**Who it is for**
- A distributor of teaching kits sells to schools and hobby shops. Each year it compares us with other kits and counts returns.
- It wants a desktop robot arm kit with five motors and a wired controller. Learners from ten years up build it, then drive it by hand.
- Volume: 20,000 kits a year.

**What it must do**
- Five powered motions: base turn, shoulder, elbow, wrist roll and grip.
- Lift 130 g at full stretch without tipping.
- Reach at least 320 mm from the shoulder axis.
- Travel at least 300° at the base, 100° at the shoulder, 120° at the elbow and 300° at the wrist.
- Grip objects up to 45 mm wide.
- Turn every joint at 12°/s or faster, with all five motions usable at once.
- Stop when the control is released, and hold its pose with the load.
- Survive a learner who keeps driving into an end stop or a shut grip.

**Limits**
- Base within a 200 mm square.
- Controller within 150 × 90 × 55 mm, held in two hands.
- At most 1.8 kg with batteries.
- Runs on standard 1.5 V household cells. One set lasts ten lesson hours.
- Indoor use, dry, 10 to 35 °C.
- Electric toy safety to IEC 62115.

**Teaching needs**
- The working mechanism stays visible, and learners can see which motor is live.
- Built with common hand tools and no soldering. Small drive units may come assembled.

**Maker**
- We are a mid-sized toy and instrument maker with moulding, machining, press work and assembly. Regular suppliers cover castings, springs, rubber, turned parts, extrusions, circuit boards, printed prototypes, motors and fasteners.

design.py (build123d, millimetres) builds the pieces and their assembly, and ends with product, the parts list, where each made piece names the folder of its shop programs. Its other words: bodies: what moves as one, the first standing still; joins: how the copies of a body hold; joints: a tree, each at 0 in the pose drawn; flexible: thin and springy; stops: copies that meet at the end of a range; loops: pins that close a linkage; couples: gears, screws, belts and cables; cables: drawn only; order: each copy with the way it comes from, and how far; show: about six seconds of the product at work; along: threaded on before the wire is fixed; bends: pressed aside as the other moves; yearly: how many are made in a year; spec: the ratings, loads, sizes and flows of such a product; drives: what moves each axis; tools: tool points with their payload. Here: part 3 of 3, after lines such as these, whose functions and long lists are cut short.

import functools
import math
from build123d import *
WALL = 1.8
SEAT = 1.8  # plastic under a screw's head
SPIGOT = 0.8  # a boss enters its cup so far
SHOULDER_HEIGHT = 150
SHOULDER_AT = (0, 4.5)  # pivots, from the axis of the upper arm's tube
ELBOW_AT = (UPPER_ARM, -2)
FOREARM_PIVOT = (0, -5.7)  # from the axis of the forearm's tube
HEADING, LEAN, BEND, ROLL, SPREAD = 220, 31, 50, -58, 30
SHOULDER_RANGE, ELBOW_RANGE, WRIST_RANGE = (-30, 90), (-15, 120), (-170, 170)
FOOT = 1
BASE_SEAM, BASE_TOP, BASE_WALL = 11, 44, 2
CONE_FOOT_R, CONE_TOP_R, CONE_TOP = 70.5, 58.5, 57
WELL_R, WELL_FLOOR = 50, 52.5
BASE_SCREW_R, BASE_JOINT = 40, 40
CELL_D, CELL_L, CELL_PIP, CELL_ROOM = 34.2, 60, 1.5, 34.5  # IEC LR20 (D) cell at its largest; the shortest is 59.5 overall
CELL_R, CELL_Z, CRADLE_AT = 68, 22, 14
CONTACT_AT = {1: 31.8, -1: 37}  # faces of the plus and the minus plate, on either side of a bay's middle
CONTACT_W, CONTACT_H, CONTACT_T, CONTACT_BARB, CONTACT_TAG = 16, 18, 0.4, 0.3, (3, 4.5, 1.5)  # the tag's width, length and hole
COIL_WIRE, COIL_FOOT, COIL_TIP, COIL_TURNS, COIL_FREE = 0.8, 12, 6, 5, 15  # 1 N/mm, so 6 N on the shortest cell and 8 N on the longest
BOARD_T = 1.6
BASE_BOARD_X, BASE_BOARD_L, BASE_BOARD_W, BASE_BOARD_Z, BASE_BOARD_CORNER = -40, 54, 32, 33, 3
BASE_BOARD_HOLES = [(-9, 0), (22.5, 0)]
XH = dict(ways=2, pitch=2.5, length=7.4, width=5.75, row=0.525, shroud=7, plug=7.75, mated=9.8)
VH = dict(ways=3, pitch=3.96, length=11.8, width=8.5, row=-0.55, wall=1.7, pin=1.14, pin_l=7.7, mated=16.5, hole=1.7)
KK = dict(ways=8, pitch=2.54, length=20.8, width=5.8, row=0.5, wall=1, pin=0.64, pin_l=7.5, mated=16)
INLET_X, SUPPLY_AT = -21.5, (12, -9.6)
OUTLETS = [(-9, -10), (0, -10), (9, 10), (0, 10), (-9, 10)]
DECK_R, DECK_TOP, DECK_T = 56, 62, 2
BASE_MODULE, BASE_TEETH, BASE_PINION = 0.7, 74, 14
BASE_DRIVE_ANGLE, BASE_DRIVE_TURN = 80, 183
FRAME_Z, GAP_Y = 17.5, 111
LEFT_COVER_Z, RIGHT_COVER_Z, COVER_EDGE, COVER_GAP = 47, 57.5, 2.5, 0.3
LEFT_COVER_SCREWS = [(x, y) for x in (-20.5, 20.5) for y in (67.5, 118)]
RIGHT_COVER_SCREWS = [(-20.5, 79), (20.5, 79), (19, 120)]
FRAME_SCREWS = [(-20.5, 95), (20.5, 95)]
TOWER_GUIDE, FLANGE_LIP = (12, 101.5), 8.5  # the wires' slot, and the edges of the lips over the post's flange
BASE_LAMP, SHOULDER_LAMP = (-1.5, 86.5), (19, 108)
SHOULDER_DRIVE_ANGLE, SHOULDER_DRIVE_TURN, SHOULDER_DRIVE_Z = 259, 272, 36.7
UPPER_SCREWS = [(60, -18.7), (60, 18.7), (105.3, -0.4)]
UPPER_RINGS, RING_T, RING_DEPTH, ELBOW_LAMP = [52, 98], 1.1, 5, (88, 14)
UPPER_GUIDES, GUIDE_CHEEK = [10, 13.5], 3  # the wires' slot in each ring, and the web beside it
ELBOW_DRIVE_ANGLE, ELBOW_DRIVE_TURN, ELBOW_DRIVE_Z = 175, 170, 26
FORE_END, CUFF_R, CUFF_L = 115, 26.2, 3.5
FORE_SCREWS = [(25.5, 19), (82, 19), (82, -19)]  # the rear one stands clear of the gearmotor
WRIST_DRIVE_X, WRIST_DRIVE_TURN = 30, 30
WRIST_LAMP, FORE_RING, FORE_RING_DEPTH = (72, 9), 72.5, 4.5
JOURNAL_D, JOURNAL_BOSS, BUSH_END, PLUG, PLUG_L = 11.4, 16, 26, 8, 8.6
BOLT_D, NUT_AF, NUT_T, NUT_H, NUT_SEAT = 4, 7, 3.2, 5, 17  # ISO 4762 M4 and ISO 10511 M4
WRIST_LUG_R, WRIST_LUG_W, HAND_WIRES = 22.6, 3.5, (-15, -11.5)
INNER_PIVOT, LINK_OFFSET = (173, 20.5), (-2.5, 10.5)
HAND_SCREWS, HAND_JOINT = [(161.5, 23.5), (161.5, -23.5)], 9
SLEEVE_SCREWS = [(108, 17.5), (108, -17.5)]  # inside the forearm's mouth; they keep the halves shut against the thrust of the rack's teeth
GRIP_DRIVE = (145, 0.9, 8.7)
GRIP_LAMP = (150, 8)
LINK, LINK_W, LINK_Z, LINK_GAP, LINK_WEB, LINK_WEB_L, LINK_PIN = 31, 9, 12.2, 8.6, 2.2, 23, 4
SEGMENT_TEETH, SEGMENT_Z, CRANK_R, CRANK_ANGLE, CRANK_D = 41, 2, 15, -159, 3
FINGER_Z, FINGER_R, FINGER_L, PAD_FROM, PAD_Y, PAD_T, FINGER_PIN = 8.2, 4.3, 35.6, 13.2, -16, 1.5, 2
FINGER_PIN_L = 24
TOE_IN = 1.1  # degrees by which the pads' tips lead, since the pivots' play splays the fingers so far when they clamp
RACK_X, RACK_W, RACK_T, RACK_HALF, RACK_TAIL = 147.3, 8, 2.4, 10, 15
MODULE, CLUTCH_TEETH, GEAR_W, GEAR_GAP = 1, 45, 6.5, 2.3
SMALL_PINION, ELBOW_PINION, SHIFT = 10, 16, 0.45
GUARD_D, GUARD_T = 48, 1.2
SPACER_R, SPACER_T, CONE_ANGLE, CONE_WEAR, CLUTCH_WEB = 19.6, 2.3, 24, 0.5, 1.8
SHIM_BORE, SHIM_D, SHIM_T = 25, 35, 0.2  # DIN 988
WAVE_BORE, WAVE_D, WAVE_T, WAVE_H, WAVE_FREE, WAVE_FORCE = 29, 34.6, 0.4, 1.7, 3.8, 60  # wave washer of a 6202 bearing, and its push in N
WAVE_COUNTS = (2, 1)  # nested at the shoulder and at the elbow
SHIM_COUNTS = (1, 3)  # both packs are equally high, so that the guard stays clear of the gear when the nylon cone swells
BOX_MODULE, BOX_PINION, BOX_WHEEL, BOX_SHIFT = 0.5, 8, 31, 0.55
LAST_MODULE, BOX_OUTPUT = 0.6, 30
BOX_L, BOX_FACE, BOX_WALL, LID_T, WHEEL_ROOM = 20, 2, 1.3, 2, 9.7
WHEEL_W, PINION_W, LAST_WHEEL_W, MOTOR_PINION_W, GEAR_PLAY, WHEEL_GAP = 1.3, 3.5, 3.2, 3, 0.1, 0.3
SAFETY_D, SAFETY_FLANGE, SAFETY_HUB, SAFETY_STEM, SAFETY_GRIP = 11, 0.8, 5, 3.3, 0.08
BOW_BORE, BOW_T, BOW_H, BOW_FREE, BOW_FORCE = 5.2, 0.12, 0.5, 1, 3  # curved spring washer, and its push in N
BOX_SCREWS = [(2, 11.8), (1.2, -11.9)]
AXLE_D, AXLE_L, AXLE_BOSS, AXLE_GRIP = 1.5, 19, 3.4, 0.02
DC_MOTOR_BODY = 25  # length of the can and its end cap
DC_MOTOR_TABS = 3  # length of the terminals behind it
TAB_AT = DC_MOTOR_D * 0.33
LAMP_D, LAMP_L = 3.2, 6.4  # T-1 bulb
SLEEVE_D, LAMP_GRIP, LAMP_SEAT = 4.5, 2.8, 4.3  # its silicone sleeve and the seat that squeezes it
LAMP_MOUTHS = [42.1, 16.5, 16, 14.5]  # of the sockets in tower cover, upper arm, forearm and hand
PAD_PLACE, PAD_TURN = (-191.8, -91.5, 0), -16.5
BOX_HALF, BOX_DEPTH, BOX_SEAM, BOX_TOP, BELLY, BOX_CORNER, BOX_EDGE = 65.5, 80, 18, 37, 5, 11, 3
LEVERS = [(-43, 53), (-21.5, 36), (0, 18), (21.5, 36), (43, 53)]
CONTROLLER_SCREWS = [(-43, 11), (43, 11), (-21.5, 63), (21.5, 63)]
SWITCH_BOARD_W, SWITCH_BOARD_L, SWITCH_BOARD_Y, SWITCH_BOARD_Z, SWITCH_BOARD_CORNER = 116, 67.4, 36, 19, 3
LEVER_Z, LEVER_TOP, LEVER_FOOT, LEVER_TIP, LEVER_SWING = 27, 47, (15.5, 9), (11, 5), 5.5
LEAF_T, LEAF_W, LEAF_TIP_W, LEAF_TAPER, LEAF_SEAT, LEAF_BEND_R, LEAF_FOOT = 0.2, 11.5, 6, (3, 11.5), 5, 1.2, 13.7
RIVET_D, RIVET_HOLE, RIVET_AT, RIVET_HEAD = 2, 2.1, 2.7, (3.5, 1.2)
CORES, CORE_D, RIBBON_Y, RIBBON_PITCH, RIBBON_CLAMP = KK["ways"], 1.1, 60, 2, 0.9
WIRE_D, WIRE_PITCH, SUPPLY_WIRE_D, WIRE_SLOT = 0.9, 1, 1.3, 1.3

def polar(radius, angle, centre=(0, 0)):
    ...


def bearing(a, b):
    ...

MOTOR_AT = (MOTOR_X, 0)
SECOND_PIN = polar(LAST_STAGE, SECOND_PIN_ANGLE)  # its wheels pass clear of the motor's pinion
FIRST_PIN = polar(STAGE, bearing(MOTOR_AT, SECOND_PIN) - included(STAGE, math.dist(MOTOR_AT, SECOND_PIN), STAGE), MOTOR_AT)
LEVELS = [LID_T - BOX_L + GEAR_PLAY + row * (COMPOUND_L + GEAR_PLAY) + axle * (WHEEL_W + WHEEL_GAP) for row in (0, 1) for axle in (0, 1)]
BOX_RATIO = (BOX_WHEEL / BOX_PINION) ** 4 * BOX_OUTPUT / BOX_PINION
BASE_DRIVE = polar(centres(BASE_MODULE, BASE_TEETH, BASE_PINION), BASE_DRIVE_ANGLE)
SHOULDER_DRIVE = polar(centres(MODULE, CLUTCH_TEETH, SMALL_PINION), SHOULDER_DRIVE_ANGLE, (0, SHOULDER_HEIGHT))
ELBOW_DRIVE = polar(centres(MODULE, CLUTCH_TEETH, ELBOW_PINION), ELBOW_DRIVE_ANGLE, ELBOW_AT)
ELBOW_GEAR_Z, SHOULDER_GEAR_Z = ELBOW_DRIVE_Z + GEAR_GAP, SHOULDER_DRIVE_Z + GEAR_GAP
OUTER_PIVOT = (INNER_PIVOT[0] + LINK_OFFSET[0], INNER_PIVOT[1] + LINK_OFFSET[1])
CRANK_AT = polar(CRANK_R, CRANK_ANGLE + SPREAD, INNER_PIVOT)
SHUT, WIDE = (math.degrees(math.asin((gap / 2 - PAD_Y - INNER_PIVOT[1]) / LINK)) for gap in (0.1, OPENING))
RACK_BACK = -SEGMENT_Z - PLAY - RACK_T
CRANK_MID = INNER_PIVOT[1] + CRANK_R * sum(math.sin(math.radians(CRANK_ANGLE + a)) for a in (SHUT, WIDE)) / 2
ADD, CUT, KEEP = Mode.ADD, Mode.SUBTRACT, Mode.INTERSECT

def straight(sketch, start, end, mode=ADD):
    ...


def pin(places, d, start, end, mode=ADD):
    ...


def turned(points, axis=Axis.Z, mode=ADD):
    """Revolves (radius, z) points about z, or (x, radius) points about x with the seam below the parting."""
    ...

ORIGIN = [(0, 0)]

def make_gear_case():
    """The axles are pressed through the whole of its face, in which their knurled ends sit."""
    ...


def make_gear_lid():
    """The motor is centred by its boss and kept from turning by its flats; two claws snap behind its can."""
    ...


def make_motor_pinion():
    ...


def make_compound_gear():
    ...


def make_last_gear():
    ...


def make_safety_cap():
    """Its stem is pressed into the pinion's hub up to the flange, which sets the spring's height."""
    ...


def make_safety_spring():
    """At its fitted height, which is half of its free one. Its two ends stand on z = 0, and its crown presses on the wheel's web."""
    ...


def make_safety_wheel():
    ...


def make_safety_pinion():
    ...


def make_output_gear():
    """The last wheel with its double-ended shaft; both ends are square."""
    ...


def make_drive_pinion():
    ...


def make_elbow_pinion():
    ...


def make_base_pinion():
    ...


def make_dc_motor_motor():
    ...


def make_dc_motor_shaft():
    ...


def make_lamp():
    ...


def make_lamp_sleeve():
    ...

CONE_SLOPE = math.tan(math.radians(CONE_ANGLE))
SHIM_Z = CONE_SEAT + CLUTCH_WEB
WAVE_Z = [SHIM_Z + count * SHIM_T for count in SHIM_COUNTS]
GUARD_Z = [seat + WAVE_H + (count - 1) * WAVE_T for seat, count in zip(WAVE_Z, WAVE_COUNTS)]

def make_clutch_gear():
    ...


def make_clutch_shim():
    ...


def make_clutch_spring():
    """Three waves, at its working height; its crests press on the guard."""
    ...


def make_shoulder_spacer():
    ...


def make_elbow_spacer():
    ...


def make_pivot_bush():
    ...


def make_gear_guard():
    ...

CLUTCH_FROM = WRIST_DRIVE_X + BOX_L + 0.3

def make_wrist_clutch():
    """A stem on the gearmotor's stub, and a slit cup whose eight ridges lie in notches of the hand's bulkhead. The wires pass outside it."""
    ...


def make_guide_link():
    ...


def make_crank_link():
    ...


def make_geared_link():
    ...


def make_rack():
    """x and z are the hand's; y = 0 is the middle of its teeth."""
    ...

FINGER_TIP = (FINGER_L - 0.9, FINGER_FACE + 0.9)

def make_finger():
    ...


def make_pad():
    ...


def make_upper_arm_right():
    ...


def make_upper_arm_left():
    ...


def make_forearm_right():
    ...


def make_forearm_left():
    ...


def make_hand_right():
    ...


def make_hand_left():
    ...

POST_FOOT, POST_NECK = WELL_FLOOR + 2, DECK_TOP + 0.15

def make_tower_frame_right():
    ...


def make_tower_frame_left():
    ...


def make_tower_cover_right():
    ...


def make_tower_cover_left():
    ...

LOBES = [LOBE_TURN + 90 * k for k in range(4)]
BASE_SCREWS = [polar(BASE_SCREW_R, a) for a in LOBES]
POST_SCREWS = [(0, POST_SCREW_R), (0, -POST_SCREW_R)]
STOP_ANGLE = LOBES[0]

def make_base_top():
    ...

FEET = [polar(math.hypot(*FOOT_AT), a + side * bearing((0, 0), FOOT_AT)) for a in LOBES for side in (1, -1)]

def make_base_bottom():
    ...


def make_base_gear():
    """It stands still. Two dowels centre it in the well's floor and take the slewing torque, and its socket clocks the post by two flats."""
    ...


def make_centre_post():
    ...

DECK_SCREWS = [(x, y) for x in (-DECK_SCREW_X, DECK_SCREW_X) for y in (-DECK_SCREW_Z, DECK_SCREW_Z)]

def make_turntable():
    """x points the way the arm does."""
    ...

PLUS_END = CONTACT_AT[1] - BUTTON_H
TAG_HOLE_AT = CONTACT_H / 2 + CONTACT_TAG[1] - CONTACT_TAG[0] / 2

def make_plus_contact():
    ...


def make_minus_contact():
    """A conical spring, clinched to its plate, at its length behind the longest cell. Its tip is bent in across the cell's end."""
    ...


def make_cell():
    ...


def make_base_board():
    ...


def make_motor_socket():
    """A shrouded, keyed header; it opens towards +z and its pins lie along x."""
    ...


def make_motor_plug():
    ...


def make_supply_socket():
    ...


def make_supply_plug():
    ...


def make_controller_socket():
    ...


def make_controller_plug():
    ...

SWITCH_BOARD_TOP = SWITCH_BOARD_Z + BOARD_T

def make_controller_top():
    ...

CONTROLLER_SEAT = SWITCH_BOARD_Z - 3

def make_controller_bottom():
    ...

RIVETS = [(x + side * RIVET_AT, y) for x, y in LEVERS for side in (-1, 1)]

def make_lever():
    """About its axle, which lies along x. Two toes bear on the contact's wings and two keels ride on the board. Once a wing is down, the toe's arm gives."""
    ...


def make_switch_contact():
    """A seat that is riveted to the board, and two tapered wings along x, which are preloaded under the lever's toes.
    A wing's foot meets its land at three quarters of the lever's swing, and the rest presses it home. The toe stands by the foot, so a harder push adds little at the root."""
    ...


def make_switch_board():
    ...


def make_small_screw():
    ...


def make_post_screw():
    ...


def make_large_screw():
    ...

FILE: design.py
def cap_screw(length):
    with BuildPart() as screw:
        turned([(0, -length), (1.55, -length), (BOLT_D / 2, 0.48 - length), (BOLT_D / 2, 0), (3.5, 0), (3.5, 3.6), (3.15, 4), (0, 4)])
        with BuildSketch() as socket:
            RegularPolygon(1.5, 6, major_radius=False)
        straight(socket.sketch, 1.8, 4, CUT)
    return screw.part


def make_elbow_bolt():
    return cap_screw(60)


def make_shoulder_bolt():
    return cap_screw(70)


def make_lock_nut():
    with BuildPart() as nut:
        with BuildSketch():
            RegularPolygon(NUT_AF / 2, 6, major_radius=False)
        extrude(amount=NUT_T)
        turned([(0, NUT_T), (3.3, NUT_T), (3.3, NUT_H - 0.5), (2.8, NUT_H), (0, NUT_H)])
        pin(ORIGIN, BOLT_D, 0, NUT_H, CUT)
    return nut.part


def dowel(d, length):
    with BuildPart() as part:
        pin(ORIGIN, d, 0, length)
        chamfer(part.edges().filter_by(GeomType.CIRCLE), d / 10)
    return part.part


def make_gear_axle():
    return dowel(AXLE_D, AXLE_L)


def make_finger_pin():
    return dowel(FINGER_PIN, FINGER_PIN_L)


def make_rivet():
    """As set."""
    head, height = RIVET_HEAD
    with BuildPart() as rivet:
        pin(ORIGIN, RIVET_D, -BOARD_T - LEAF_T, 0)
        for face, out in ((0, 1), (-BOARD_T - LEAF_T, -1)):
            with BuildSketch(Plane.XZ):
                with BuildLine():
                    Polyline((0, face + out * height), (0, face), (head / 2, face))
                    TangentArc((0, face + out * height), (head / 2, face), tangent=(1, 0))
                make_face()
            revolve(axis=Axis.Z)
    return rivet.part


def make_foot():
    with BuildPart() as foot:
        turned([(0, 0), (5, 0), (4.2, -FOOT), (0, -FOOT)])
    return foot.part


# Places. A link's z points to the robot's right.

OVER = Rot(180, 0, 0)
GROUND = Location()
TOWER = Rot(0, 0, HEADING)
SIDE = TOWER * Rot(90, 0, 0)
UPPER = SIDE * Pos(0, SHOULDER_HEIGHT) * Rot(0, 0, 90 - LEAN) * Pos(-SHOULDER_AT[0], -SHOULDER_AT[1])
FORE = UPPER * Pos(*ELBOW_AT) * Rot(0, 0, -BEND) * Pos(-FOREARM_PIVOT[0], -FOREARM_PIVOT[1])
HAND = FORE * Rot(ROLL, 0, 0)
JAWS = [HAND, HAND * OVER]
CONTROLLER = Pos(*PAD_PLACE) * Rot(0, 0, PAD_TURN)
BOARD = Pos(BASE_BOARD_X, 0, BASE_BOARD_Z + BOARD_T) * OVER
BAYS = [Rot(0, 0, angle) for angle in LOBES]

AXES = ["base", "shoulder", "elbow", "wrist", "grip"]
CARRIERS = ["tower", "tower", "upper arm", "forearm", "hand"]
UNITS = [TOWER * Pos(*BASE_DRIVE, DECK_TOP) * Rot(0, 0, BASE_DRIVE_TURN) * OVER,
         SIDE * Pos(*SHOULDER_DRIVE, SHOULDER_DRIVE_Z) * Rot(0, 0, SHOULDER_DRIVE_TURN),
         UPPER * Pos(*ELBOW_DRIVE, ELBOW_DRIVE_Z) * Rot(0, 0, ELBOW_DRIVE_TURN),
         FORE * Rot(WRIST_DRIVE_TURN, 0, 0) * Plane((WRIST_DRIVE_X, 0, 0), (0, 1, 0), (-1, 0, 0)).location,
         HAND * Plane(GRIP_DRIVE, (0, 0, -1), (1, 0, 0)).location]
CLUTCHES = [UPPER * Pos(*SHOULDER_AT, SHOULDER_GEAR_Z), FORE * Pos(*FOREARM_PIVOT, ELBOW_GEAR_Z)]
BUSHES = [link * Pos(*spot, -BUSH_END) * OVER for link, spot in ((UPPER, SHOULDER_AT), (FORE, FOREARM_PIVOT))]
GUARDED = [0, 4]  # the gearmotors with a safety clutch
PLAIN_GEARS = [(k, stage) for k in range(len(AXES)) for stage in (1, 2, 3) if stage != 2 or k not in GUARDED]
RACK_Y = CRANK_AT[1] - CRANK_MID


def at(place, *point):
    return [round(v, 4) for v in (place * Pos(*point)).position]


def way(place, *direction):
    return [round(v, 6) for v in (place * Pos(*direction)).position - place.position]


def in_mesh(centre, angle, count, other, other_count):
    """The angle at which a gear at other must stand to mesh with one that has a tooth at that angle."""
    line = bearing(centre, other)
    return line + 180 - (angle - line) * count / other_count + 180 / other_count


def output_angle(unit, gear, count, pinion_count):
    seen = unit.inverse() * gear
    return in_mesh(at(seen, 0, 0, 0), bearing((0, 0), way(seen, 1, 0, 0)), count, (0, 0), pinion_count)


OUTPUT_ANGLES = [output_angle(UNITS[0], GROUND, BASE_TEETH, BASE_PINION), output_angle(UNITS[1], CLUTCHES[0], CLUTCH_TEETH, SMALL_PINION),
                 output_angle(UNITS[2], CLUTCHES[1], CLUTCH_TEETH, ELBOW_PINION), WRIST_DRIVE_TURN - ROLL, math.degrees((RACK_Y - GRIP_DRIVE[1]) / (MODULE * SMALL_PINION / 2))]
OUTPUTS = [unit * Rot(0, 0, angle) for unit, angle in zip(UNITS, OUTPUT_ANGLES)]
TRAIN = [MOTOR_AT, FIRST_PIN, SECOND_PIN, FIRST_PIN, SECOND_PIN]


def train(unit, angle):
    """The places of the motor's pinion and the four compound gears."""
    places, centre, count = [], (0, 0), BOX_OUTPUT
    for other, level in list(zip(TRAIN, [LID_T - BOX_L - GEAR_PLAY, *LEVELS]))[::-1]:
        angle = in_mesh(centre, angle, count, other, BOX_PINION) % 360
        places.insert(0, unit * Pos(*other, level) * Rot(0, 0, angle))
        centre, count = other, BOX_WHEEL
    return places


TRAINS = [train(unit, angle) for unit, angle in zip(UNITS, OUTPUT_ANGLES)]
MOTORS = [unit * Pos(*MOTOR_AT, -BOX_L) for unit in UNITS]
PINION_Z = Pos(0, 0, GEAR_GAP - 0.2)
LAMP_OUT = LAMP_L - LAMP_GRIP
LAMPS = [link * Pos(*spot, LAMP_OUT - mouth) * OVER for link, spot, mouth in zip((SIDE, UPPER, FORE, HAND), (BASE_LAMP, ELBOW_LAMP, WRIST_LAMP, GRIP_LAMP), LAMP_MOUTHS)]
LAMPS.insert(1, SIDE * Pos(*SHOULDER_LAMP, FRAME_Z - WALL - 0.5))
SLEEVES = [lamp * Pos(0, 0, 0.5 if k == 1 else LAMP_OUT) for k, lamp in enumerate(LAMPS)]
GEARED_LINKS = [jaw * Pos(*INNER_PIVOT) * Rot(0, 0, SPREAD) for jaw in JAWS]
GUIDE_LINKS = [jaw * Pos(*OUTER_PIVOT) * Rot(0, 0, SPREAD) * OVER for jaw in JAWS]
FINGERS = [jaw * Pos(*polar(LINK, SPREAD, INNER_PIVOT)) for jaw in JAWS]
CONTACTS = {side: [bay * Plane((CELL_R, side * face, CELL_Z), (0, 0, -1), (0, -side, 0)).location for bay in BAYS] for side, face in CONTACT_AT.items()}
PAD_SEAT = Pos(*FINGER_TIP) * Rot(0, 0, -TOE_IN) * Pos(0.9 - (FINGER_L - PAD_FROM) / 2, -0.9) * Rot(90, 0, 0)
GUARDS = [place * Pos(0, 0, z) for place, z in zip(CLUTCHES, GUARD_Z)]
SHIMS = [place * Pos(0, 0, SHIM_Z + k * SHIM_T) for place, count in zip(CLUTCHES, SHIM_COUNTS) for k in range(count)]
WAVES = [place * Pos(0, 0, seat + k * WAVE_T) for place, seat, count in zip(CLUTCHES, WAVE_Z, WAVE_COUNTS) for k in range(count)]
MOTOR_SOCKETS = [BOARD * Pos(*spot, BOARD_T) for spot in OUTLETS]
SUPPLY_SOCKET = BOARD * Pos(*SUPPLY_AT, BOARD_T) * Rot(0, 0, 180)
INLET = BOARD * Plane((INLET_X, 0, BOARD_T + KK["width"] / 2), (0, -1, 0), (-1, 0, 0)).location
LEVER_PLACES = [CONTROLLER * Pos(*spot, LEVER_Z) for spot in LEVERS]


def from_left(link, spots, joint=0):
    return [link * Pos(*spot, -joint - SPIGOT - SEAT) * OVER for spot in spots]


SCREWS = {
    "Small screw": {**{f"{axis} case": [unit * Pos(*spot, -BOX_L) * OVER for spot in BOX_SCREWS] for axis, unit in zip(AXES, UNITS)},
                    **{f"{axis} mount": [unit * Pos(*spot, wall) for spot in BOX_SCREWS] for axis, unit, wall in zip(AXES, UNITS, (DECK_T, WALL, WALL))},
                    "hand": from_left(HAND, HAND_SCREWS, HAND_JOINT) + from_left(HAND, SLEEVE_SCREWS), "forearm": from_left(FORE, FORE_SCREWS), "upper arm": from_left(UPPER, UPPER_SCREWS),
                    "left cover": [SIDE * Pos(*spot, 2 - LEFT_COVER_Z) * OVER for spot in LEFT_COVER_SCREWS],
                    "right cover": [SIDE * Pos(*spot, RIGHT_COVER_Z - 2) for spot in RIGHT_COVER_SCREWS],
                    "board": [BOARD * Pos(*spot, BOARD_T) for spot in BASE_BOARD_HOLES]},
    "Large screw": {"frames": [SIDE * Pos(*spot, SPIGOT + SEAT) for spot in FRAME_SCREWS],
                    **{f"{hand} deck": [TOWER * Pos(x, y, DECK_TOP - DECK_T) * OVER for x, y in DECK_SCREWS if y * side > 0] for hand, side in (("left", 1), ("right", -1))},
                    "bottom": [Pos(*spot, BASE_JOINT - SPIGOT - SEAT) * OVER for spot in BASE_SCREWS],
                    "controller": [CONTROLLER * Pos(*spot, CONTROLLER_SEAT) * OVER for spot in CONTROLLER_SCREWS]},
    "Post screw": {"post": [Pos(*spot, WELL_FLOOR - BASE_WALL) * OVER for spot in POST_SCREWS]}}


def all_screws(kind):
    return [place for places in SCREWS[kind].values() for place in places]

if __name__ == "__main__":
    gear_case, gear_lid, gear_axle, compound_gear, output_gear = make_gear_case(), make_gear_lid(), make_gear_axle(), make_compound_gear(), make_output_gear()
    motor, motor_shaft, motor_pinion, drive_pinion = make_dc_motor_motor(), make_dc_motor_shaft(), make_motor_pinion(), make_drive_pinion()
    last_gear, lamp, lamp_sleeve, safety_wheel, safety_pinion = make_last_gear(), make_lamp(), make_lamp_sleeve(), make_safety_wheel(), make_safety_pinion()
    safety_cap, safety_spring, clutch_shim, clutch_spring = make_safety_cap(), make_safety_spring(), make_clutch_shim(), make_clutch_spring()
    clutch_gear, gear_guard, pivot_bush, lock_nut = make_clutch_gear(), make_gear_guard(), make_pivot_bush(), make_lock_nut()
    guide_link, finger, finger_pin, pad = make_guide_link(), make_finger(), make_finger_pin(), make_pad()
    d_cell, plus_contact, minus_contact, foot = make_cell(), make_plus_contact(), make_minus_contact(), make_foot()
    motor_socket, motor_plug, lever, switch_contact, rivet = make_motor_socket(), make_motor_plug(), make_lever(), make_switch_contact(), make_rivet()
    small_screw, large_screw, post_screw = make_small_screw(), make_large_screw(), make_post_screw()
    assembly = Compound(children=[
        GROUND * make_base_top(),  # Base top-1
        GROUND * make_base_bottom(),  # Base bottom-1
        GROUND * make_base_gear(),  # Base gear-1
        GROUND * make_centre_post(),  # Centre post-1
        *[Pos(*spot, FOOT) * foot for spot in FEET],  # Foot
        *[bay * Pos(CELL_R, PLUS_END - CELL_L - CELL_PIP, CELL_Z) * Rot(-90, 0, 0) * d_cell for bay in BAYS],  # Cell
        *[place * plus_contact for place in CONTACTS[1]],  # Plus contact
        *[place * minus_contact for place in CONTACTS[-1]],  # Minus contact
        BOARD * make_base_board(),  # Base board-1
        *[place * motor_socket for place in MOTOR_SOCKETS],  # Motor socket
        *[place * motor_plug for place in MOTOR_SOCKETS],  # Motor plug
        SUPPLY_SOCKET * make_supply_socket(),  # Supply socket-1
        SUPPLY_SOCKET * make_supply_plug(),  # Supply plug-1
        INLET * make_controller_socket(),  # Controller socket-1
        INLET * make_controller_plug(),  # Controller plug-1
        TOWER * make_turntable(),  # Turntable-1
        SIDE * make_tower_frame_right(),  # Tower frame right-1
        SIDE * make_tower_frame_left(),  # Tower frame left-1
        SIDE * make_tower_cover_right(),  # Tower cover right-1
        SIDE * make_tower_cover_left(),  # Tower cover left-1
        UPPER * make_upper_arm_right(),  # Upper arm right-1
        UPPER * make_upper_arm_left(),  # Upper arm left-1
        FORE * make_forearm_right(),  # Forearm right-1
        FORE * make_forearm_left(),  # Forearm left-1
        HAND * make_hand_right(),  # Hand right-1
        HAND * make_hand_left(),  # Hand left-1
        *[unit * gear_case for unit in UNITS],  # Gear case
        *[unit * gear_lid for unit in UNITS],  # Gear lid
        *[unit * Pos(*spot, -AXLE_L) * gear_axle for unit in UNITS for spot in (FIRST_PIN, SECOND_PIN)],  # Gear axle
        *[place * Rot(0, 0, 90) * motor for place in MOTORS],  # Motor
        *[place * motor_shaft for place in MOTORS],  # Motor shaft
        *[places[0] * motor_pinion for places in TRAINS],  # Motor pinion
        *[TRAINS[k][stage] * compound_gear for k, stage in PLAIN_GEARS],  # Compound gear
        *[TRAINS[k][2] * safety_wheel for k in GUARDED],  # Safety wheel
        *[TRAINS[k][2] * safety_pinion for k in GUARDED],  # Safety pinion
        *[TRAINS[k][2] * Pos(0, 0, SAFETY_FLANGE) * safety_spring for k in GUARDED],  # Safety spring
        *[TRAINS[k][2] * safety_cap for k in GUARDED],  # Safety cap
        *[places[4] * last_gear for places in TRAINS],  # Last gear
        *[place * output_gear for place in OUTPUTS],  # Output gear
        *[place * lamp for place in LAMPS],  # Lamp
        *[place * lamp_sleeve for place in SLEEVES],  # Lamp sleeve
        OUTPUTS[0] * PINION_Z * make_base_pinion(),  # Base pinion-1
        *[OUTPUTS[k] * PINION_Z * drive_pinion for k in (1, 4)],  # Drive pinion
        OUTPUTS[2] * PINION_Z * make_elbow_pinion(),  # Elbow pinion-1
        CLUTCHES[0] * make_shoulder_spacer(),  # Shoulder spacer-1
        CLUTCHES[1] * make_elbow_spacer(),  # Elbow spacer-1
        *[place * pivot_bush for place in BUSHES],  # Pivot bush
        *[place * clutch_gear for place in CLUTCHES],  # Clutch gear
        *[place * clutch_shim for place in SHIMS],  # Clutch shim
        *[place * clutch_spring for place in WAVES],  # Clutch spring
        *[place * gear_guard for place in GUARDS],  # Gear guard
        GUARDS[0] * Pos(0, 0, GUARD_T) * make_shoulder_bolt(),  # Shoulder bolt-1
        GUARDS[1] * Pos(0, 0, GUARD_T) * make_elbow_bolt(),  # Elbow bolt-1
        *[place * Pos(0, 0, NUT_SEAT - BUSH_END) * lock_nut for place in BUSHES],  # Lock nut
        HAND * Plane((CLUTCH_FROM, 0, 0), (0, 1, 0), (1, 0, 0)).location * make_wrist_clutch(),  # Wrist clutch-1
        HAND * Pos(0, RACK_Y) * make_rack(),  # Rack-1
        GEARED_LINKS[0] * make_crank_link(),  # Crank link-1
        GEARED_LINKS[1] * make_geared_link(),  # Geared link-1
        *[place * guide_link for place in GUIDE_LINKS],  # Guide link
        *[place * finger for place in FINGERS],  # Finger
        *[place * Pos(*spot, -FINGER_PIN_L / 2) * finger_pin for place in FINGERS for spot in ((0, 0), LINK_OFFSET)],  # Finger pin
        *[place * PAD_SEAT * pad for place in FINGERS],  # Pad
        CONTROLLER * make_controller_top(),  # Controller top-1
        CONTROLLER * make_controller_bottom(),  # Controller bottom-1
        CONTROLLER * Pos(0, 0, SWITCH_BOARD_Z) * make_switch_board(),  # Switch board-1
        *[place * lever for place in LEVER_PLACES],  # Lever
        *[CONTROLLER * Pos(*spot, SWITCH_BOARD_TOP) * Rot(0, 0, 90) * switch_contact for spot in LEVERS],  # Switch contact
        *[CONTROLLER * Pos(*spot, SWITCH_BOARD_TOP + LEAF_T) * rivet for spot in RIVETS],  # Rivet
        *[place * small_screw for place in all_screws("Small screw")],  # Small screw
        *[place * large_screw for place in all_screws("Large screw")],  # Large screw
        *[place * post_screw for place in all_screws("Post screw")],  # Post screw
    ])


def copies(piece, count, first=1):
    return [f"{piece}-{first + k}" for k in range(count)]


def screws(group):
    for kind, groups in SCREWS.items():
        if group in groups:
            before = sum(len(groups[g]) for g in list(groups)[:list(groups).index(group)])
            return copies(kind, len(groups[group]), before + 1)


def made(material, finish, *names, **more):
    return {name: {"folder": name.lower().replace(" ", "_"), "material": material, "finish": finish, **more} for name in names}


def hinge(name, on, place, point=(0, 0, 0), axis=(0, 0, 1), moves=None, **more):
    return {"name": name, "type": "hinge", "on": on, "moves": moves or name, "at": at(place, *point), "axis": way(place, *axis), **more}


def put(what, place=GROUND, direction=(0, 0, 1), travel=40):
    return {"put": [what] if isinstance(what, str) else what, "from": way(place, *direction), "travel": travel}


def group(name, first, *steps):
    return {"group": name, "steps": [{"put": [first]}, *steps]}


RIGHT, LEFT, DOWN = (0, 0, 1), (0, 0, -1), (0, 0, -1)
PINIONS = ["Base pinion-1", "Drive pinion-1", "Elbow pinion-1", "Wrist clutch-1", "Drive pinion-2"]
SPACERS, BOLTS = ([f"{joint} {part}-1" for joint in ("Shoulder", "Elbow")] for part in ("spacer", "bolt"))
INNER_LINKS = ["Crank link-1", "Geared link-1"]
SHAFTS = [f"{axis} output" if axis != "wrist" else "wrist" for axis in AXES]


def fixed_parts(k):
    return [f"Gear case-{k + 1}", f"Gear lid-{k + 1}", f"Motor-{k + 1}", f"Lamp-{k + 1}", f"Lamp sleeve-{k + 1}", *copies("Gear axle", 2, 2 * k + 1), *screws(f"{AXES[k]} case")]


def clutch_pack(k):
    """What goes onto a joint's spacer, in its order."""
    washers = [name for piece, counts in (("Clutch shim", SHIM_COUNTS), ("Clutch spring", WAVE_COUNTS)) for name in copies(piece, counts[k], sum(counts[:k]) + 1)]
    return [f"Clutch gear-{k + 1}", *washers, f"Gear guard-{k + 1}"]


def clutch_parts(k):
    return [SPACERS[k], *clutch_pack(k), f"Pivot bush-{k + 1}", f"Lock nut-{k + 1}", BOLTS[k]]


def stages(k):
    """A gearmotor's turning parts from the motor to the output: the joint and its gears, the driven one first and the driving one last."""
    gears = [[f"Compound gear-{PLAIN_GEARS.index((k, stage)) + 1}"] if (k, stage) in PLAIN_GEARS else [f"Safety {part}-{GUARDED.index(k) + 1}" for part in ("wheel", "spring", "cap", "pinion")] for stage in (1, 2, 3)]
    gears.append([f"Last gear-{k + 1}"])
    return [(f"{AXES[k]} rotor", [f"Motor pinion-{k + 1}"]), *((f"{AXES[k]} gear {s + 1}", gears[s]) for s in range(4)), (SHAFTS[k], [f"Output gear-{k + 1}"])]


def gearmotor_steps(k):
    unit, n, compounds = UNITS[k], k + 1, stages(k)[4:0:-1]
    return [group(f"{AXES[k]} motor", f"Gear lid-{n}", put([f"Motor-{n}", f"Motor shaft-{n}"], unit, DOWN, 35), put(f"Motor pinion-{n}", unit, RIGHT, 12)),
            *(group(name, parts[-1], *(put(part, unit, DOWN, 5) for part in parts[:-1])) for name, parts in compounds if len(parts) > 1),
            group(f"{AXES[k]} gearmotor", f"Gear case-{n}", put(copies("Gear axle", 2, 2 * k + 1), unit, RIGHT, 22), put(f"Output gear-{n}", unit, DOWN, 30),
                  *(put(f"@{name}" if len(parts) > 1 else parts, unit, DOWN, 20) for name, parts in compounds), put(f"@{AXES[k]} motor", unit, DOWN, 15), put(screws(f"{AXES[k]} case"), unit, DOWN, 12),
                  *([put(PINIONS[k], unit, DOWN if k == 3 else RIGHT, 32 if k == 3 else 10)] if k > 2 else []))]


def drive_steps(k, link):
    """A gearmotor in its pocket, and its pinion."""
    return [put(f"@{AXES[k]} gearmotor", link, LEFT, 50), put(screws(f"{AXES[k]} mount"), link, RIGHT, 20), put(PINIONS[k], link, RIGHT, 15)]


def clutch_steps(k, link):
    return [*(put(part, link, RIGHT, 15) for part in clutch_pack(k)), put(f"Lock nut-{k + 1}", link, LEFT, 12), put(BOLTS[k], link, RIGHT, 75)]


def run(body, place, *points):
    return [[body, at(place, *point)] for point in points]


def beside(points, k, count):
    """The k-th of so many wires that lie side by side along z."""
    return [(x, y, z + (k - (count - 1) / 2) * WIRE_PITCH) for x, y, z in points]


def tab(k, side, reach=0):
    """A point on a motor's terminal, or so far out from it."""
    return run(CARRIERS[k], MOTORS[k], (reach, side * TAB_AT, 1 - DC_MOTOR_BODY - DC_MOTOR_TABS))


# Loose loops that pay out as each joint turns, and the ways through the slots
SHOULDER_SLACK = [(-3, 72, -1), *((x, y, -3.1) for x, y in ((-13, 77), (-11, 87), (-1, 86), (8, 83), *((TOWER_GUIDE[0], TOWER_GUIDE[1] + y) for y in (-9, -3, 0.5, 4, 9))))]
ELBOW_SLACK = [(30, -13, 1), *((x, y, 2.1) for x, y in ((39, -9), (41, 0), (43, 8)))]
UPPER_WAY = [(x, y, 2.1) for x, y in (*((UPPER_RINGS[0] + x, UPPER_GUIDES[0]) for x in (-3, 0.5, 3)), (61, 13), (66, 17), (73, 19), (82, 19), (90, 16), *((UPPER_RINGS[1] + x, UPPER_GUIDES[1]) for x in (-2.5, 0.5, 3)))]
ELBOW_WRAP = [(*polar(5.5, angle, FOREARM_PIVOT), 0) for angle in (150, 105, 60)]
WRIST_SLACK = [(62, -9, -14), (69, -15, -8), (69, -17, 0), (68, -14, 7), (73, -10, 10.5), (80, -7.5, 11)]


def motor_lead(k, side):
    n = 2 * k + (side > 0)
    core, fan = polar(2, 36 * n), polar(4, 36 * n)
    socket = at(MOTOR_SOCKETS[k], side * XH["pitch"] / 2, 0, XH["mated"])
    low = socket[2] - 6 - 0.9 * k
    points = run("base", GROUND, socket, (*socket[:2], socket[2] - 2.5), (socket[0] + 2, socket[1] / 2, low), (socket[0] + 8, core[1], low), (fan[0] - 8, fan[1], low + 2), (*core, BASE_JOINT - 6), (*core, WELL_FLOOR - 4), (*core, WELL_FLOOR + 5), (*core, POST_NECK + 3))
    if k == 0:
        return points + run("tower", TOWER, *((x + side / 2, y, z) for x, y, z in ((5, 4, 77), (10, 10, 84), (11.5, 17, 86), (12, 24, 93), (10, 29, 112), (3, 30, 131 + 5 * side)))) + run("tower", MOTORS[0], (-2, side * TAB_AT, -48 - 4 * side), (0, side * TAB_AT, -34)) + tab(0, side)
    if k == 1:
        return points + run("tower", SIDE, (side * 2 - 3, 80, -6)) + tab(1, side, 11) + tab(1, side, 5) + tab(1, side, 1)
    points += run("tower", SIDE, *beside(SHOULDER_SLACK, n - 4, 6)) + run("upper arm", UPPER, *beside([(-9, -21, 0), (0, -20.7, 0), (8, -19.5, 0), (20, -13, 0)], n - 4, 6))
    if k == 2:
        return points + run("upper arm", UPPER, (40, side - 9, -6), (55, side * 3 - 3, -14)) + tab(2, side, 11) + tab(2, side, 5) + tab(2, side, 1)
    points += run("upper arm", UPPER, *beside(ELBOW_SLACK + UPPER_WAY, n - 6, 4))
    points += run("forearm", FORE, *beside([*ELBOW_WRAP, (9, -4.5, -1), (15, -6, -4.5), (22.5, -6, -8.5), (29, -5, -14.5), (40, -4.5, -16), (54, -4, -14)], n - 6, 4))
    if k == 3:
        return points + run("forearm", FORE, (66, 3 + side, -9)) + (run("forearm", FORE, (73, 9, -2), (77, 11.5, 2), (77, 10.5, 7.5)) if side < 0 else run("forearm", FORE, (75, 11, -5))) + tab(3, side, -5) + tab(3, side, -1)
    return points + run("forearm", FORE, *beside(WRIST_SLACK, side > 0, 2)) + run("hand", HAND, *((x, sum(HAND_WIRES) / 2, side * 0.6) for x in (86, 90, 94)), (96.5, -12, -3), *[(96, -7, -5.5), (95.5, 2, -6)] * (side > 0), (95.5, side * TAB_AT + GRIP_DRIVE[1] - 1.5, -9)) + tab(4, side)


LAMP_WAYS = [(TOWER, [(-1, 35.5, 92), (-1, 36, 106), (-2, 36, 120), (-8, 31, 123)]), (SIDE, [(18, 108, 4), (16, 107, -9), (8, 105, -13.5), (4, 99, -13.5)]), (UPPER, [(86, 9, -9.5), (84, 4, -15)]),
             (FORE, [(73, 9, -6)]), (HAND, [(147, 12, -8.5), (141, 13.5, -10.5), (128, 14, -11), (117, 13, -6.5), (108, 11.5, -4.5), (101, 13, -7), (97.5, 12.5, -12.5)])]


def lamp_lead(k, side):
    place, points = LAMP_WAYS[k]
    last = [run("tower", MOTORS[0], (2, side * TAB_AT, -33)), tab(1, side, 5), tab(2, side, -9) + tab(2, side, -4), tab(3, side, -9) + tab(3, side, -4), run("hand", MOTORS[4], (4, side * TAB_AT + 3, -29))][k]
    return run(CARRIERS[k], LAMPS[k], (side * 0.6, 0, 0), (side * 0.6, 0, -1.5)) + run(CARRIERS[k], place, *((x + side * 0.3, y + side * 0.3, z) for x, y, z in points)) + last + tab(k, side)


def contact_way(bay, side):
    """From a contact's tag into the drum."""
    face, z = CONTACT_AT[side], CELL_Z - TAG_HOLE_AT
    return run("base", BAYS[bay], *((x, side * y, z - drop) for x, y, drop in ((CELL_R, face + CONTACT_T, 0), (CELL_R - 1, face + 1.6, 0.5), (CELL_R - 6, face + 1.6, 1.5), (CELL_R - 16, 36, 2))))


def supply_lead(k):
    """From the string's plus end, its middle tap or its minus end."""
    end = at(SUPPLY_SOCKET, (k - 1) * VH["pitch"], VH["row"], VH["mated"])
    between = [[(-48, 14, 7), (-30, 15, 6)], [(40, 11, 7), (-16, 10, 6)], [(-48, -7, 7), (-37, 4, 6)]][k]
    return contact_way(*((1, 1), (0, -1), (2, -1))[k]) + run("base", GROUND, *between, (*end[:2], end[2] - 6), end)


def ribbon_core(k):
    across, pitch, pins = ((k - (CORES - 1) / 2) * step for step in (CORE_D, RIBBON_PITCH, KK["pitch"]))
    clamp = BOX_SEAM - RIBBON_CLAMP / 2
    inside = run("base", CONTROLLER, (pitch, RIBBON_Y, SWITCH_BOARD_Z), (pitch, RIBBON_Y + 1, 15.5), ((pitch + across) / 2, RIBBON_Y + 6, 14.5), *((across, BOX_DEPTH + y, clamp) for y in (-5, -1, 3)))
    free = run("base", GROUND, (-158 + 0.6 * across, 1 - 0.7 * across, 17 + 0.35 * across), (-136, 5 - 0.45 * across, 20 + 0.9 * across), (-112, 2 - 0.4 * across, 24 + 0.92 * across), (-95, -0.6 * across, 27.5 + 0.8 * across))
    return inside + free + run("base", INLET, (-pins, KK["row"], KK["mated"] + 3.5), (-pins, KK["row"], KK["mated"]))


MOTOR_RATED, MOTOR_STALL, MOTOR_FREE_RPM, MESH = 0.0007, 0.0035, 12000, 0.92
LAST_RATIOS = [BASE_TEETH / BASE_PINION, CLUTCH_TEETH / SMALL_PINION, CLUTCH_TEETH / ELBOW_PINION, 1, CRANK_R * math.cos(math.radians(CRANK_ANGLE + 180 + (SHUT + WIDE) / 2)) / (MODULE * SMALL_PINION / 2)]
DRY_FRICTION = 0.25  # acetal on nylon or steel
# What the clutches pass, in N m: the safety clutch's two faces at the gearmotor's output, and cone and shim at the joints
SAFETY_SLIP = DRY_FRICTION * BOW_FORCE * (SAFETY_D + BOW_BORE) / 2000 * (BOX_WHEEL / BOX_PINION) ** 2 * BOX_OUTPUT / BOX_PINION * MESH ** 3
CLUTCH_ARM = (SPACER_R - SPACER_T * CONE_SLOPE / 2) / math.sin(math.radians(CONE_ANGLE)) + (WAVE_D + WAVE_BORE) / 4
CLUTCH_SLIP = {**{axis: DRY_FRICTION * count * WAVE_FORCE * CLUTCH_ARM / 1000 for axis, count in zip(AXES[1:], WAVE_COUNTS)}, "wrist": 0.28}
RACK_LOSS = 0.7  # what the rack's guides and slot pass


def drive(k):
    """Its peak is what its clutch passes; it is rated at the motor's running torque, or at 0.8 of the peak if that is less. Its speed is the motor's at that load."""
    last = LAST_RATIOS[k] * MESH ** (k != 3) * RACK_LOSS ** (k == 4)
    gain, peak = BOX_RATIO * MESH ** 5 * last, SAFETY_SLIP * last if k in GUARDED else CLUTCH_SLIP[AXES[k]]
    rated = min(MOTOR_RATED * gain, 0.8 * peak)
    return {"joint": AXES[k], "by": [f"Motor-{k + 1}", f"Motor shaft-{k + 1}"], "rated": round(rated, 2), "peak": round(peak, 2),
            "speed": round(6 * MOTOR_FREE_RPM * (1 - rated / gain / MOTOR_STALL) / BOX_RATIO / LAST_RATIOS[k]), "brake": False}


RANGES = {"base": [STOP_ANGLE + 5 - HEADING, STOP_ANGLE + 355 - HEADING], "shoulder": [end - LEAN for end in SHOULDER_RANGE], "elbow": [end - BEND for end in ELBOW_RANGE],
          "wrist": [end - ROLL for end in WRIST_RANGE], "grip": [round(end - SPREAD, 1) for end in (SHUT, WIDE)]}
STOPS = {"base": [["Turntable-1", "Base top-1"]] * 2, "shoulder": [["Upper arm right-1", "Tower frame right-1"]] * 2, "elbow": [["Forearm left-1", "Upper arm left-1"]] * 2,
         "wrist": [["Hand right-1", "Forearm left-1"]] * 2, "grip": [["Pad-1", "Pad-2"], ["Rack-1", "Hand left-1"]]}


def worked(poses):
    steps, now = [], dict.fromkeys(AXES, 0)
    for pose, seconds in [*poses, ({}, 0)]:
        levers = {f"{axis} lever": math.copysign(LEVER_SWING, pose[axis] - now[axis]) if axis in pose else 0 for axis in AXES}
        steps += [{"move": levers, "seconds": 0.1}, *[{"move": pose, "seconds": seconds}] * bool(pose)]
        now.update(pose)
    return steps


PICK_AND_PLACE = [({"base": 60, "wrist": -ROLL}, 0.9), ({"shoulder": 35, "elbow": 15, "grip": RANGES["grip"][1]}, 1), ({"grip": -32}, 0.6),
                  ({"shoulder": -25, "elbow": -20, "base": 130, "wrist": 180}, 1.4), ({"shoulder": 28, "elbow": 30, "wrist": -ROLL}, 1), ({"grip": 0}, 0.5)]
SMOKE = "smoked clear #2f3a3e plastic"
MOTOR = "small brushed DC motor 130, 3 V, 12000 rpm, knurled shaft"
FIVE = range(5)
CELL_CONTACTS = copies("Plus contact", len(BAYS)) + copies("Minus contact", len(BAYS))

product = {
    "name": "Five-motor desktop robot arm kit with wired controller",
    "yearly": 20000,
    "pieces": {
        **made("PC", SMOKE, "Base top", "Base bottom", "Turntable", "Tower frame right", "Tower frame left", "Tower cover right", "Tower cover left", "Upper arm right", "Upper arm left",
               "Forearm right", "Forearm left", "Hand right", "Hand left", "Finger", "Controller top", "Controller bottom", "Lever", "Pivot bush"),
        **made("ABS", "clear plastic", "Gear case", "Gear lid"),  # the transparent grade, which shows the small gears
        **made("PA6", "black plastic", "Shoulder spacer", "Elbow spacer", "Centre post", "Safety wheel"),
        **made("acetal (POM)", "white plastic", "Motor pinion", "Compound gear", "Last gear", "Safety cap", "Safety pinion", "Output gear", "Base gear", "Base pinion", "Drive pinion", "Elbow pinion", "Clutch gear", "Wrist clutch",
               "Rack", "Crank link", "Geared link", "Guide link"),
        **made("steel DC01", "nickel", "Gear guard"),
        **made("rubber", "black rubber", "Pad"),
        **made("stainless spring steel 301", "nickel", "Switch contact", flexible=True),
        **made("FR4", "green plastic", "Base board", "Switch board"),
        "Motor": {"bought": MOTOR, "material": "steel", "finish": "zinc steel", "grams": 16.6},
        "Motor shaft": {"bought": MOTOR, "material": "steel", "finish": "steel", "grams": 0.27},
        "Lamp": {"bought": "T-1 filament lamp 3 V 0.2 W with wire leads", "material": "glass", "finish": "#ff6a14 plastic", "grams": 0.2},
        "Lamp sleeve": {"bought": "silicone sleeve 3 x 4.5 for T-1 lamps", "material": "silicone", "finish": "clear", "grams": 0.03},
        "Cell": {"bought": "alkaline D cell LR20 1.5 V", "material": "steel", "finish": "dark grey paint", "grams": 140},
        "Plus contact": {"bought": "D cell plus contact, button plate 16 x 18 x 0.4 with solder tag", "material": "steel", "finish": "nickel", "grams": 0.95, "flexible": True},
        "Minus contact": {"bought": f"D cell minus contact, plate 16 x 18 x 0.4 with solder tag and conical spring, free length {COIL_FREE}, 1 N/mm", "material": "spring steel", "finish": "nickel", "grams": 1.45, "flexible": True},
        **{f"{name} {part}": {"bought": f"{series} {kind}, {amps} A", "material": "PA6", "finish": "white plastic", "grams": grams}
           for name, series, header, amps, grams in (("Motor", "JST XH 2-way", "board header", 3, 0.3), ("Supply", "JST VH 3-way", "board header", 10, 1), ("Controller", "Molex KK 254 8-way", "right-angle board header", 4, 1.2))
           for part, kind in (("socket", header), ("plug", "crimp plug"))},
        "Clutch spring": {"bought": f"wave spring washer for bearing 6202, {WAVE_D} x {WAVE_BORE} x {WAVE_T}, free height {WAVE_FREE}, {WAVE_FORCE} N", "material": "spring steel", "finish": "bright steel", "grams": 0.88, "flexible": True},
        "Clutch shim": {"bought": f"shim ring {SHIM_BORE} x {SHIM_D} x {SHIM_T}, steel, DIN 988", "material": "steel", "finish": "steel", "grams": 0.74},
        "Safety spring": {"bought": f"curved spring washer {SAFETY_D} x {BOW_BORE} x {BOW_T}, free height {BOW_FREE}, {BOW_FORCE} N", "material": "spring steel", "finish": "bright steel", "grams": 0.07, "flexible": True},
        "Gear axle": {"bought": f"hardened and ground steel gear pin {AXLE_D} x {AXLE_L} with one end knurled", "material": "steel", "finish": "steel", "grams": 0.26},
        "Finger pin": {"bought": "hinge pin 2 x 24 with one end knurled", "material": "steel", "finish": "nickel", "grams": 0.6},
        "Foot": {"bought": "FOOT 10x1"}, "Rivet": {"bought": "RIVET 2x1.8"}, "Lock nut": {"bought": "ISO10511 M4"}, "Shoulder bolt": {"bought": "ISO4762 M4x70"}, "Elbow bolt": {"bought": "ISO4762 M4x60"},
        "Small screw": {"bought": "TAPPING 2.2x9.5"}, "Post screw": {"bought": "TAPPING 2.2x13"}, "Large screw": {"bought": "TAPPING 2.9x13"}},
    "bodies": {
        "base": ["Base top-1"],
        "tower": ["Turntable-1", "Tower frame right-1", "Tower frame left-1", "Tower cover right-1", "Tower cover left-1", *fixed_parts(0), *fixed_parts(1),
                  *(name for g in ("base mount", "shoulder mount", "left cover", "right cover", "frames", "left deck", "right deck") for name in screws(g))],
        "upper arm": ["Upper arm right-1", "Upper arm left-1", *fixed_parts(2), *clutch_parts(0), *screws("elbow mount"), *screws("upper arm")],
        "forearm": ["Forearm right-1", "Forearm left-1", *fixed_parts(3), *clutch_parts(1), *screws("forearm")],
        "hand": ["Hand right-1", "Hand left-1", "Wrist clutch-1", "Output gear-4", *fixed_parts(4), *screws("hand")],
        "rack": ["Rack-1"],
        **{f"{name} {n}": parts for n in (1, 2) for name, parts in (("geared link", [INNER_LINKS[n - 1], f"Finger pin-{2 * n - 1}"]), ("guide link", [f"Guide link-{n}", f"Finger pin-{2 * n}"]),
                                                                    ("finger", [f"Finger-{n}", f"Pad-{n}"]))},
        **{name: gears + [f"Motor shaft-{k + 1}"] * (s == 0) + [PINIONS[k]] * (s == 5) for k in FIVE for s, (name, gears) in enumerate(stages(k)) if name != "wrist"},
        **{f"{axis} lever": [f"Lever-{k + 1}"] for k, axis in enumerate(AXES)}},
    "joins": [
        *([f"Motor-{k + 1}", f"Gear lid-{k + 1}", "snap"] for k in FIVE), *([f"Motor pinion-{k + 1}", f"Motor shaft-{k + 1}", "press"] for k in FIVE),
        *([axle, f"Gear case-{k + 1}", "press"] for k in FIVE for axle in copies("Gear axle", 2, 2 * k + 1)), *([f"Safety cap-{n}", f"Safety pinion-{n}", "press"] for n in (1, 2)),
        [SPACERS[0], "Upper arm right-1", "press"], [SPACERS[1], "Forearm right-1", "press"], ["Centre post-1", "Base gear-1", "press"],
        *([PINIONS[k], f"Output gear-{k + 1}", "press"] for k in FIVE),
        *([f"Lamp sleeve-{k + 1}", other, "press"] for k, host in enumerate(("Tower cover left", "Tower frame right", "Upper arm left", "Forearm left", "Hand left")) for other in (f"{host}-1", f"Lamp-{k + 1}")),
        *([f"Finger pin-{k + 1}", link, "press"] for k, link in enumerate((INNER_LINKS[0], "Guide link-1", INNER_LINKS[1], "Guide link-2"))), *([f"Pad-{n}", f"Finger-{n}", "glue"] for n in (1, 2)),
        *([name, "Base top-1", "press"] for name in CELL_CONTACTS), *([name, "Base bottom-1", "glue"] for name in copies("Foot", len(FEET))),
        # The plugs hold by their friction locks and come off by hand
        *(join for name in (*copies("Motor socket", 5), "Supply socket-1", "Controller socket-1") for join in ([name, "Base board-1", "solder"], [name.replace("socket", "plug"), name, "press"]))],
    # Teeth, journals, the turntable's rim and the hand's sleeve run in grease; the friction clutches are dry. Nothing limits an axis but its stops, at which its clutch slips.
    "joints": [
        hinge("base", "base", GROUND, (0, 0, CONE_TOP), moves="tower", range=RANGES["base"]),
        hinge("shoulder", "tower", UPPER, (*SHOULDER_AT, 0), LEFT, "upper arm", range=RANGES["shoulder"]),
        hinge("elbow", "upper arm", FORE, (*FOREARM_PIVOT, 0), LEFT, "forearm", range=RANGES["elbow"]),
        hinge("wrist", "forearm", HAND, (FORE_END - 10, 0, 0), (1, 0, 0), "hand", range=RANGES["wrist"]),
        hinge("grip", "hand", GEARED_LINKS[0], moves="geared link 1", range=RANGES["grip"]),
        hinge("geared link 2", "hand", GEARED_LINKS[1]),
        *(hinge(f"guide link {k + 1}", "hand", GUIDE_LINKS[k], axis=LEFT) for k in (0, 1)),
        *(hinge(f"finger {k + 1}", f"geared link {k + 1}", FINGERS[k]) for k in (0, 1)),
        {"name": "rack", "type": "slide", "on": "hand", "moves": "rack", "at": at(HAND, RACK_X + RACK_W / 2, RACK_Y, RACK_BACK), "axis": way(HAND, 0, 1, 0)},
        *(hinge(name, CARRIERS[k], place) for k in FIVE for (name, _), place in zip(stages(k), [*TRAINS[k], OUTPUTS[k]]) if name != "wrist"),
        *(hinge(f"{axis} lever", "base", place, axis=(1, 0, 0), range=[-LEVER_SWING, LEVER_SWING], holds_by=[f"Switch contact-{k + 1}", f"Lever-{k + 1}"]) for k, (axis, place) in enumerate(zip(AXES, LEVER_PLACES)))],
    "stops": [*({"joint": axis, "at": end, "between": pair} for axis in AXES for end, pair in zip(RANGES[axis], STOPS[axis])),
              *({"joint": f"{axis} lever", "at": side * LEVER_SWING, "between": [f"Lever-{k + 1}", "Controller top-1"]} for k, axis in enumerate(AXES) for side in (-1, 1))],
    "bends": [[f"Switch contact-{k + 1}", f"Lever-{k + 1}"] for k in FIVE],
    "loops": [*({"between": [f"guide link {k + 1}", f"finger {k + 1}"], "at": at(FINGERS[k], *LINK_OFFSET, 0), "axis": way(HAND, 0, 0, 1)} for k in (0, 1)),
              {"between": ["rack", "geared link 1"], "type": "slot", "at": at(HAND, *CRANK_AT, RACK_BACK + RACK_T / 2), "axis": way(HAND, 0, 0, 1), "along": way(HAND, 1, 0, 0)}],
    "couples": [
        {"follows": "base output", "drive": "base", "ratio": -LAST_RATIOS[0], "between": [PINIONS[0], "Base gear-1"]},
        *({"follows": SHAFTS[k], "drive": AXES[k], "ratio": LAST_RATIOS[k], "between": [PINIONS[k], f"Clutch gear-{k}"]} for k in (1, 2)),
        {"follows": "geared link 2", "drive": "grip", "ratio": 1, "between": INNER_LINKS[::-1]},
        {"follows": "grip output", "drive": "rack", "ratio": math.degrees(2 / (MODULE * SMALL_PINION)), "between": [PINIONS[4], "Rack-1"]},
        *({"follows": fast[0], "drive": slow[0], "ratio": (BOX_OUTPUT if slow[0] == SHAFTS[k] else BOX_WHEEL) / BOX_PINION * (1 if slow[0] == "wrist" else -1), "between": [fast[1][-1], slow[1][0]]}
          for k in FIVE for fast, slow in list(zip(stages(k), stages(k)[1:]))[::-1])],
    # Without current the motor's drag holds the pose through the gearing. It is 0.27 mN m (0.15 A idle, 3.5 mN m at 2.1 A stalled), so at the shoulder's 3805 to one
    # it holds 1.03 N m with no help from the teeth and 1.7 N m with their friction; the stretched arm asks 1.0 N m with its payload.
    "drives": [drive(k) for k in FIVE],
    "tools": [{"on": "Hand right-1", "at": at(HAND, INNER_PIVOT[0] + LINK + (PAD_FROM + FINGER_L) / 2, 0, 0), "payload_kg": 0.13}],

    # Supply: four D cells in series, tapped in the middle, give +3 V and -3 V; each half has a 3.5 A resettable fuse on the base board, and AWG 22 wires to a 10 A plug.
    # The eight-core AWG 24 ribbon, on 4 A pins, takes +3 V, 0 V and -3 V to the controller and brings five switched lines back; a lever joins its line to one rail or to none.
    # Each motor (0.54 A at its running torque, 2.1 A stalled) lies between its line and 0 V, with its lamp (0.07 A) across its terminals: all five on one rail draw 3 A at most.
    # Each line has its own 0.75 A resettable fuse, which a jammed motor trips, 100 nF on the board, a 3 A plug and a pair of wires.
    # There are no brakes, encoders or stop button: a lever that is let go cuts its motor.
    "cables": [
        *({"d": WIRE_D, "finish": "light grey plastic", "through": motor_lead(k, side)} for k in FIVE for side in (-1, 1)),
        *({"d": 0.5, "finish": "light grey plastic", "through": lamp_lead(k, side)} for k in FIVE for side in (-1, 1)),
        *({"d": SUPPLY_WIRE_D, "finish": "red plastic", "through": contact_way(bay, 1) + contact_way((bay + 1) % 4, -1)[::-1]} for bay in (2, 3, 0)),
        *({"d": SUPPLY_WIRE_D, "finish": f"{colour} plastic", "through": supply_lead(k)} for k, colour in enumerate(("red", "white", "black"))),
        *({"d": CORE_D, "finish": "#e6e5dc plastic", "through": ribbon_core(k)} for k in range(CORES))],
    # Wires come soldered to motors, lamps and contacts. None is threaded through a shut shell: each link is set into the open half of the next, and its wires are laid in that half's slots.
    # The plugs are dropped down the centre post while the tower is half open. The turntable is turned until the base gear's dowels drop in, which lines up the post's screws.
    "order": [
        *(step for k in FIVE for step in gearmotor_steps(k)),
        *(group(f"lamp {k + 1}", f"Lamp-{k + 1}", put(f"Lamp sleeve-{k + 1}", LAMPS[k], RIGHT, 8)) for k in FIVE),
        *(group(f"finger {n}", f"Finger-{n}", put(f"Pad-{n}", FINGERS[n - 1], (0, -1, 0), 10), put(INNER_LINKS[n - 1], GEARED_LINKS[n - 1], (-1, 0, 0), 20), put(f"Finger pin-{2 * n - 1}", HAND, RIGHT, 26),
                put(f"Guide link-{n}", GUIDE_LINKS[n - 1], (0, -1, 0), 20), put(f"Finger pin-{2 * n}", HAND, RIGHT, 26)) for n in (1, 2)),
        group("hand", "Hand left-1", put("@lamp 5", HAND, RIGHT, 25), put("Rack-1", HAND, RIGHT, 15), put("@finger 1", HAND, RIGHT, 25), put("@finger 2", HAND, RIGHT, 35), put("@grip gearmotor", HAND, RIGHT, 35),
              put("Hand right-1", HAND, RIGHT, 35), put(screws("hand"), HAND, LEFT, 20), put("@wrist gearmotor", HAND, (-1, 0, 0), 12)),
        group("forearm shell", "Forearm left-1", put("@lamp 4", FORE, RIGHT, 25)),
        group("forearm", "Forearm right-1", put("@hand", FORE, LEFT, 60), put("@forearm shell", FORE, LEFT, 50), put(screws("forearm"), FORE, LEFT, 30)),
        group("upper arm shell", "Upper arm left-1", put("@lamp 3", UPPER, RIGHT, 25)),
        group("arm", "Upper arm right-1", *drive_steps(2, UPPER), put("@forearm", UPPER, LEFT, 70), put(SPACERS[1], UPPER, RIGHT, 45), put("@upper arm shell", UPPER, LEFT, 60),
              put(screws("upper arm"), UPPER, LEFT, 40), put("Pivot bush-2", UPPER, LEFT, 25), *clutch_steps(1, UPPER)),
        group("right frame", "Tower frame right-1", put("@lamp 2", SIDE, LEFT, 25), *drive_steps(1, SIDE)),
        group("left cover", "Tower cover left-1", put("@lamp 1", SIDE, RIGHT, 35)),
        group("turntable", "Turntable-1", put("Centre post-1", travel=15), put("@base gearmotor", travel=20), put(screws("base mount"), GROUND, DOWN, 15), put(PINIONS[0], GROUND, DOWN, 12),
              put("Tower frame left-1", SIDE, RIGHT, 110), put(screws("left deck"), GROUND, DOWN, 15), put("@arm", SIDE, RIGHT, 70), put("Pivot bush-1", SIDE, LEFT, 25),
              put("@right frame", SIDE, RIGHT, 80), put(screws("frames"), SIDE, RIGHT, 30), put(screws("right deck"), GROUND, DOWN, 15), put(SPACERS[0], SIDE, RIGHT, 45), *clutch_steps(0, SIDE),
              put("Tower cover right-1", SIDE, RIGHT, 45), put(screws("right cover"), SIDE, RIGHT, 15), put("@left cover", SIDE, LEFT, 35), put(screws("left cover"), SIDE, LEFT, 15), put("Base gear-1", GROUND, DOWN, 12)),
        group("base board", "Base board-1", put([*copies("Motor socket", 5), "Supply socket-1", "Controller socket-1"], GROUND, DOWN, 10)),
        group("switch board", "Switch board-1", put(copies("Switch contact", 5), travel=10), put(copies("Rivet", len(RIVETS)), travel=10)),
        group("controller", "Controller top-1", put(copies("Lever", 5), GROUND, DOWN, 35), put("@switch board", GROUND, DOWN, 10), put("Controller bottom-1", GROUND, DOWN, 15), put(screws("controller"), GROUND, DOWN, 35)),
        {"put": ["Base top-1"]}, put(CELL_CONTACTS, GROUND, DOWN, 35), {"put": ["@base board"], "path": [[5, 0, 0], [0, 0, -30]]}, put(screws("board"), GROUND, DOWN, 35),
        put("@turntable", travel=15), put(screws("post"), GROUND, DOWN, 55), put([*copies("Motor plug", 5), "Supply plug-1"], GROUND, DOWN, 25), put(copies("Cell", 4), GROUND, DOWN, 35),
        put("Base bottom-1", GROUND, DOWN, 35), put(screws("bottom"), GROUND, DOWN, 50), put(copies("Foot", len(FEET)), GROUND, DOWN, 5), put("@controller", travel=40), put("Controller plug-1", INLET, RIGHT, 20)],
    "show": [{"light": True, "seconds": 0.1}, *worked(PICK_AND_PLACE)],
    "spec": {"grams": 1500, "volts": 3, "hot": {name: 55 for name in copies("Lamp", 5)}},
}
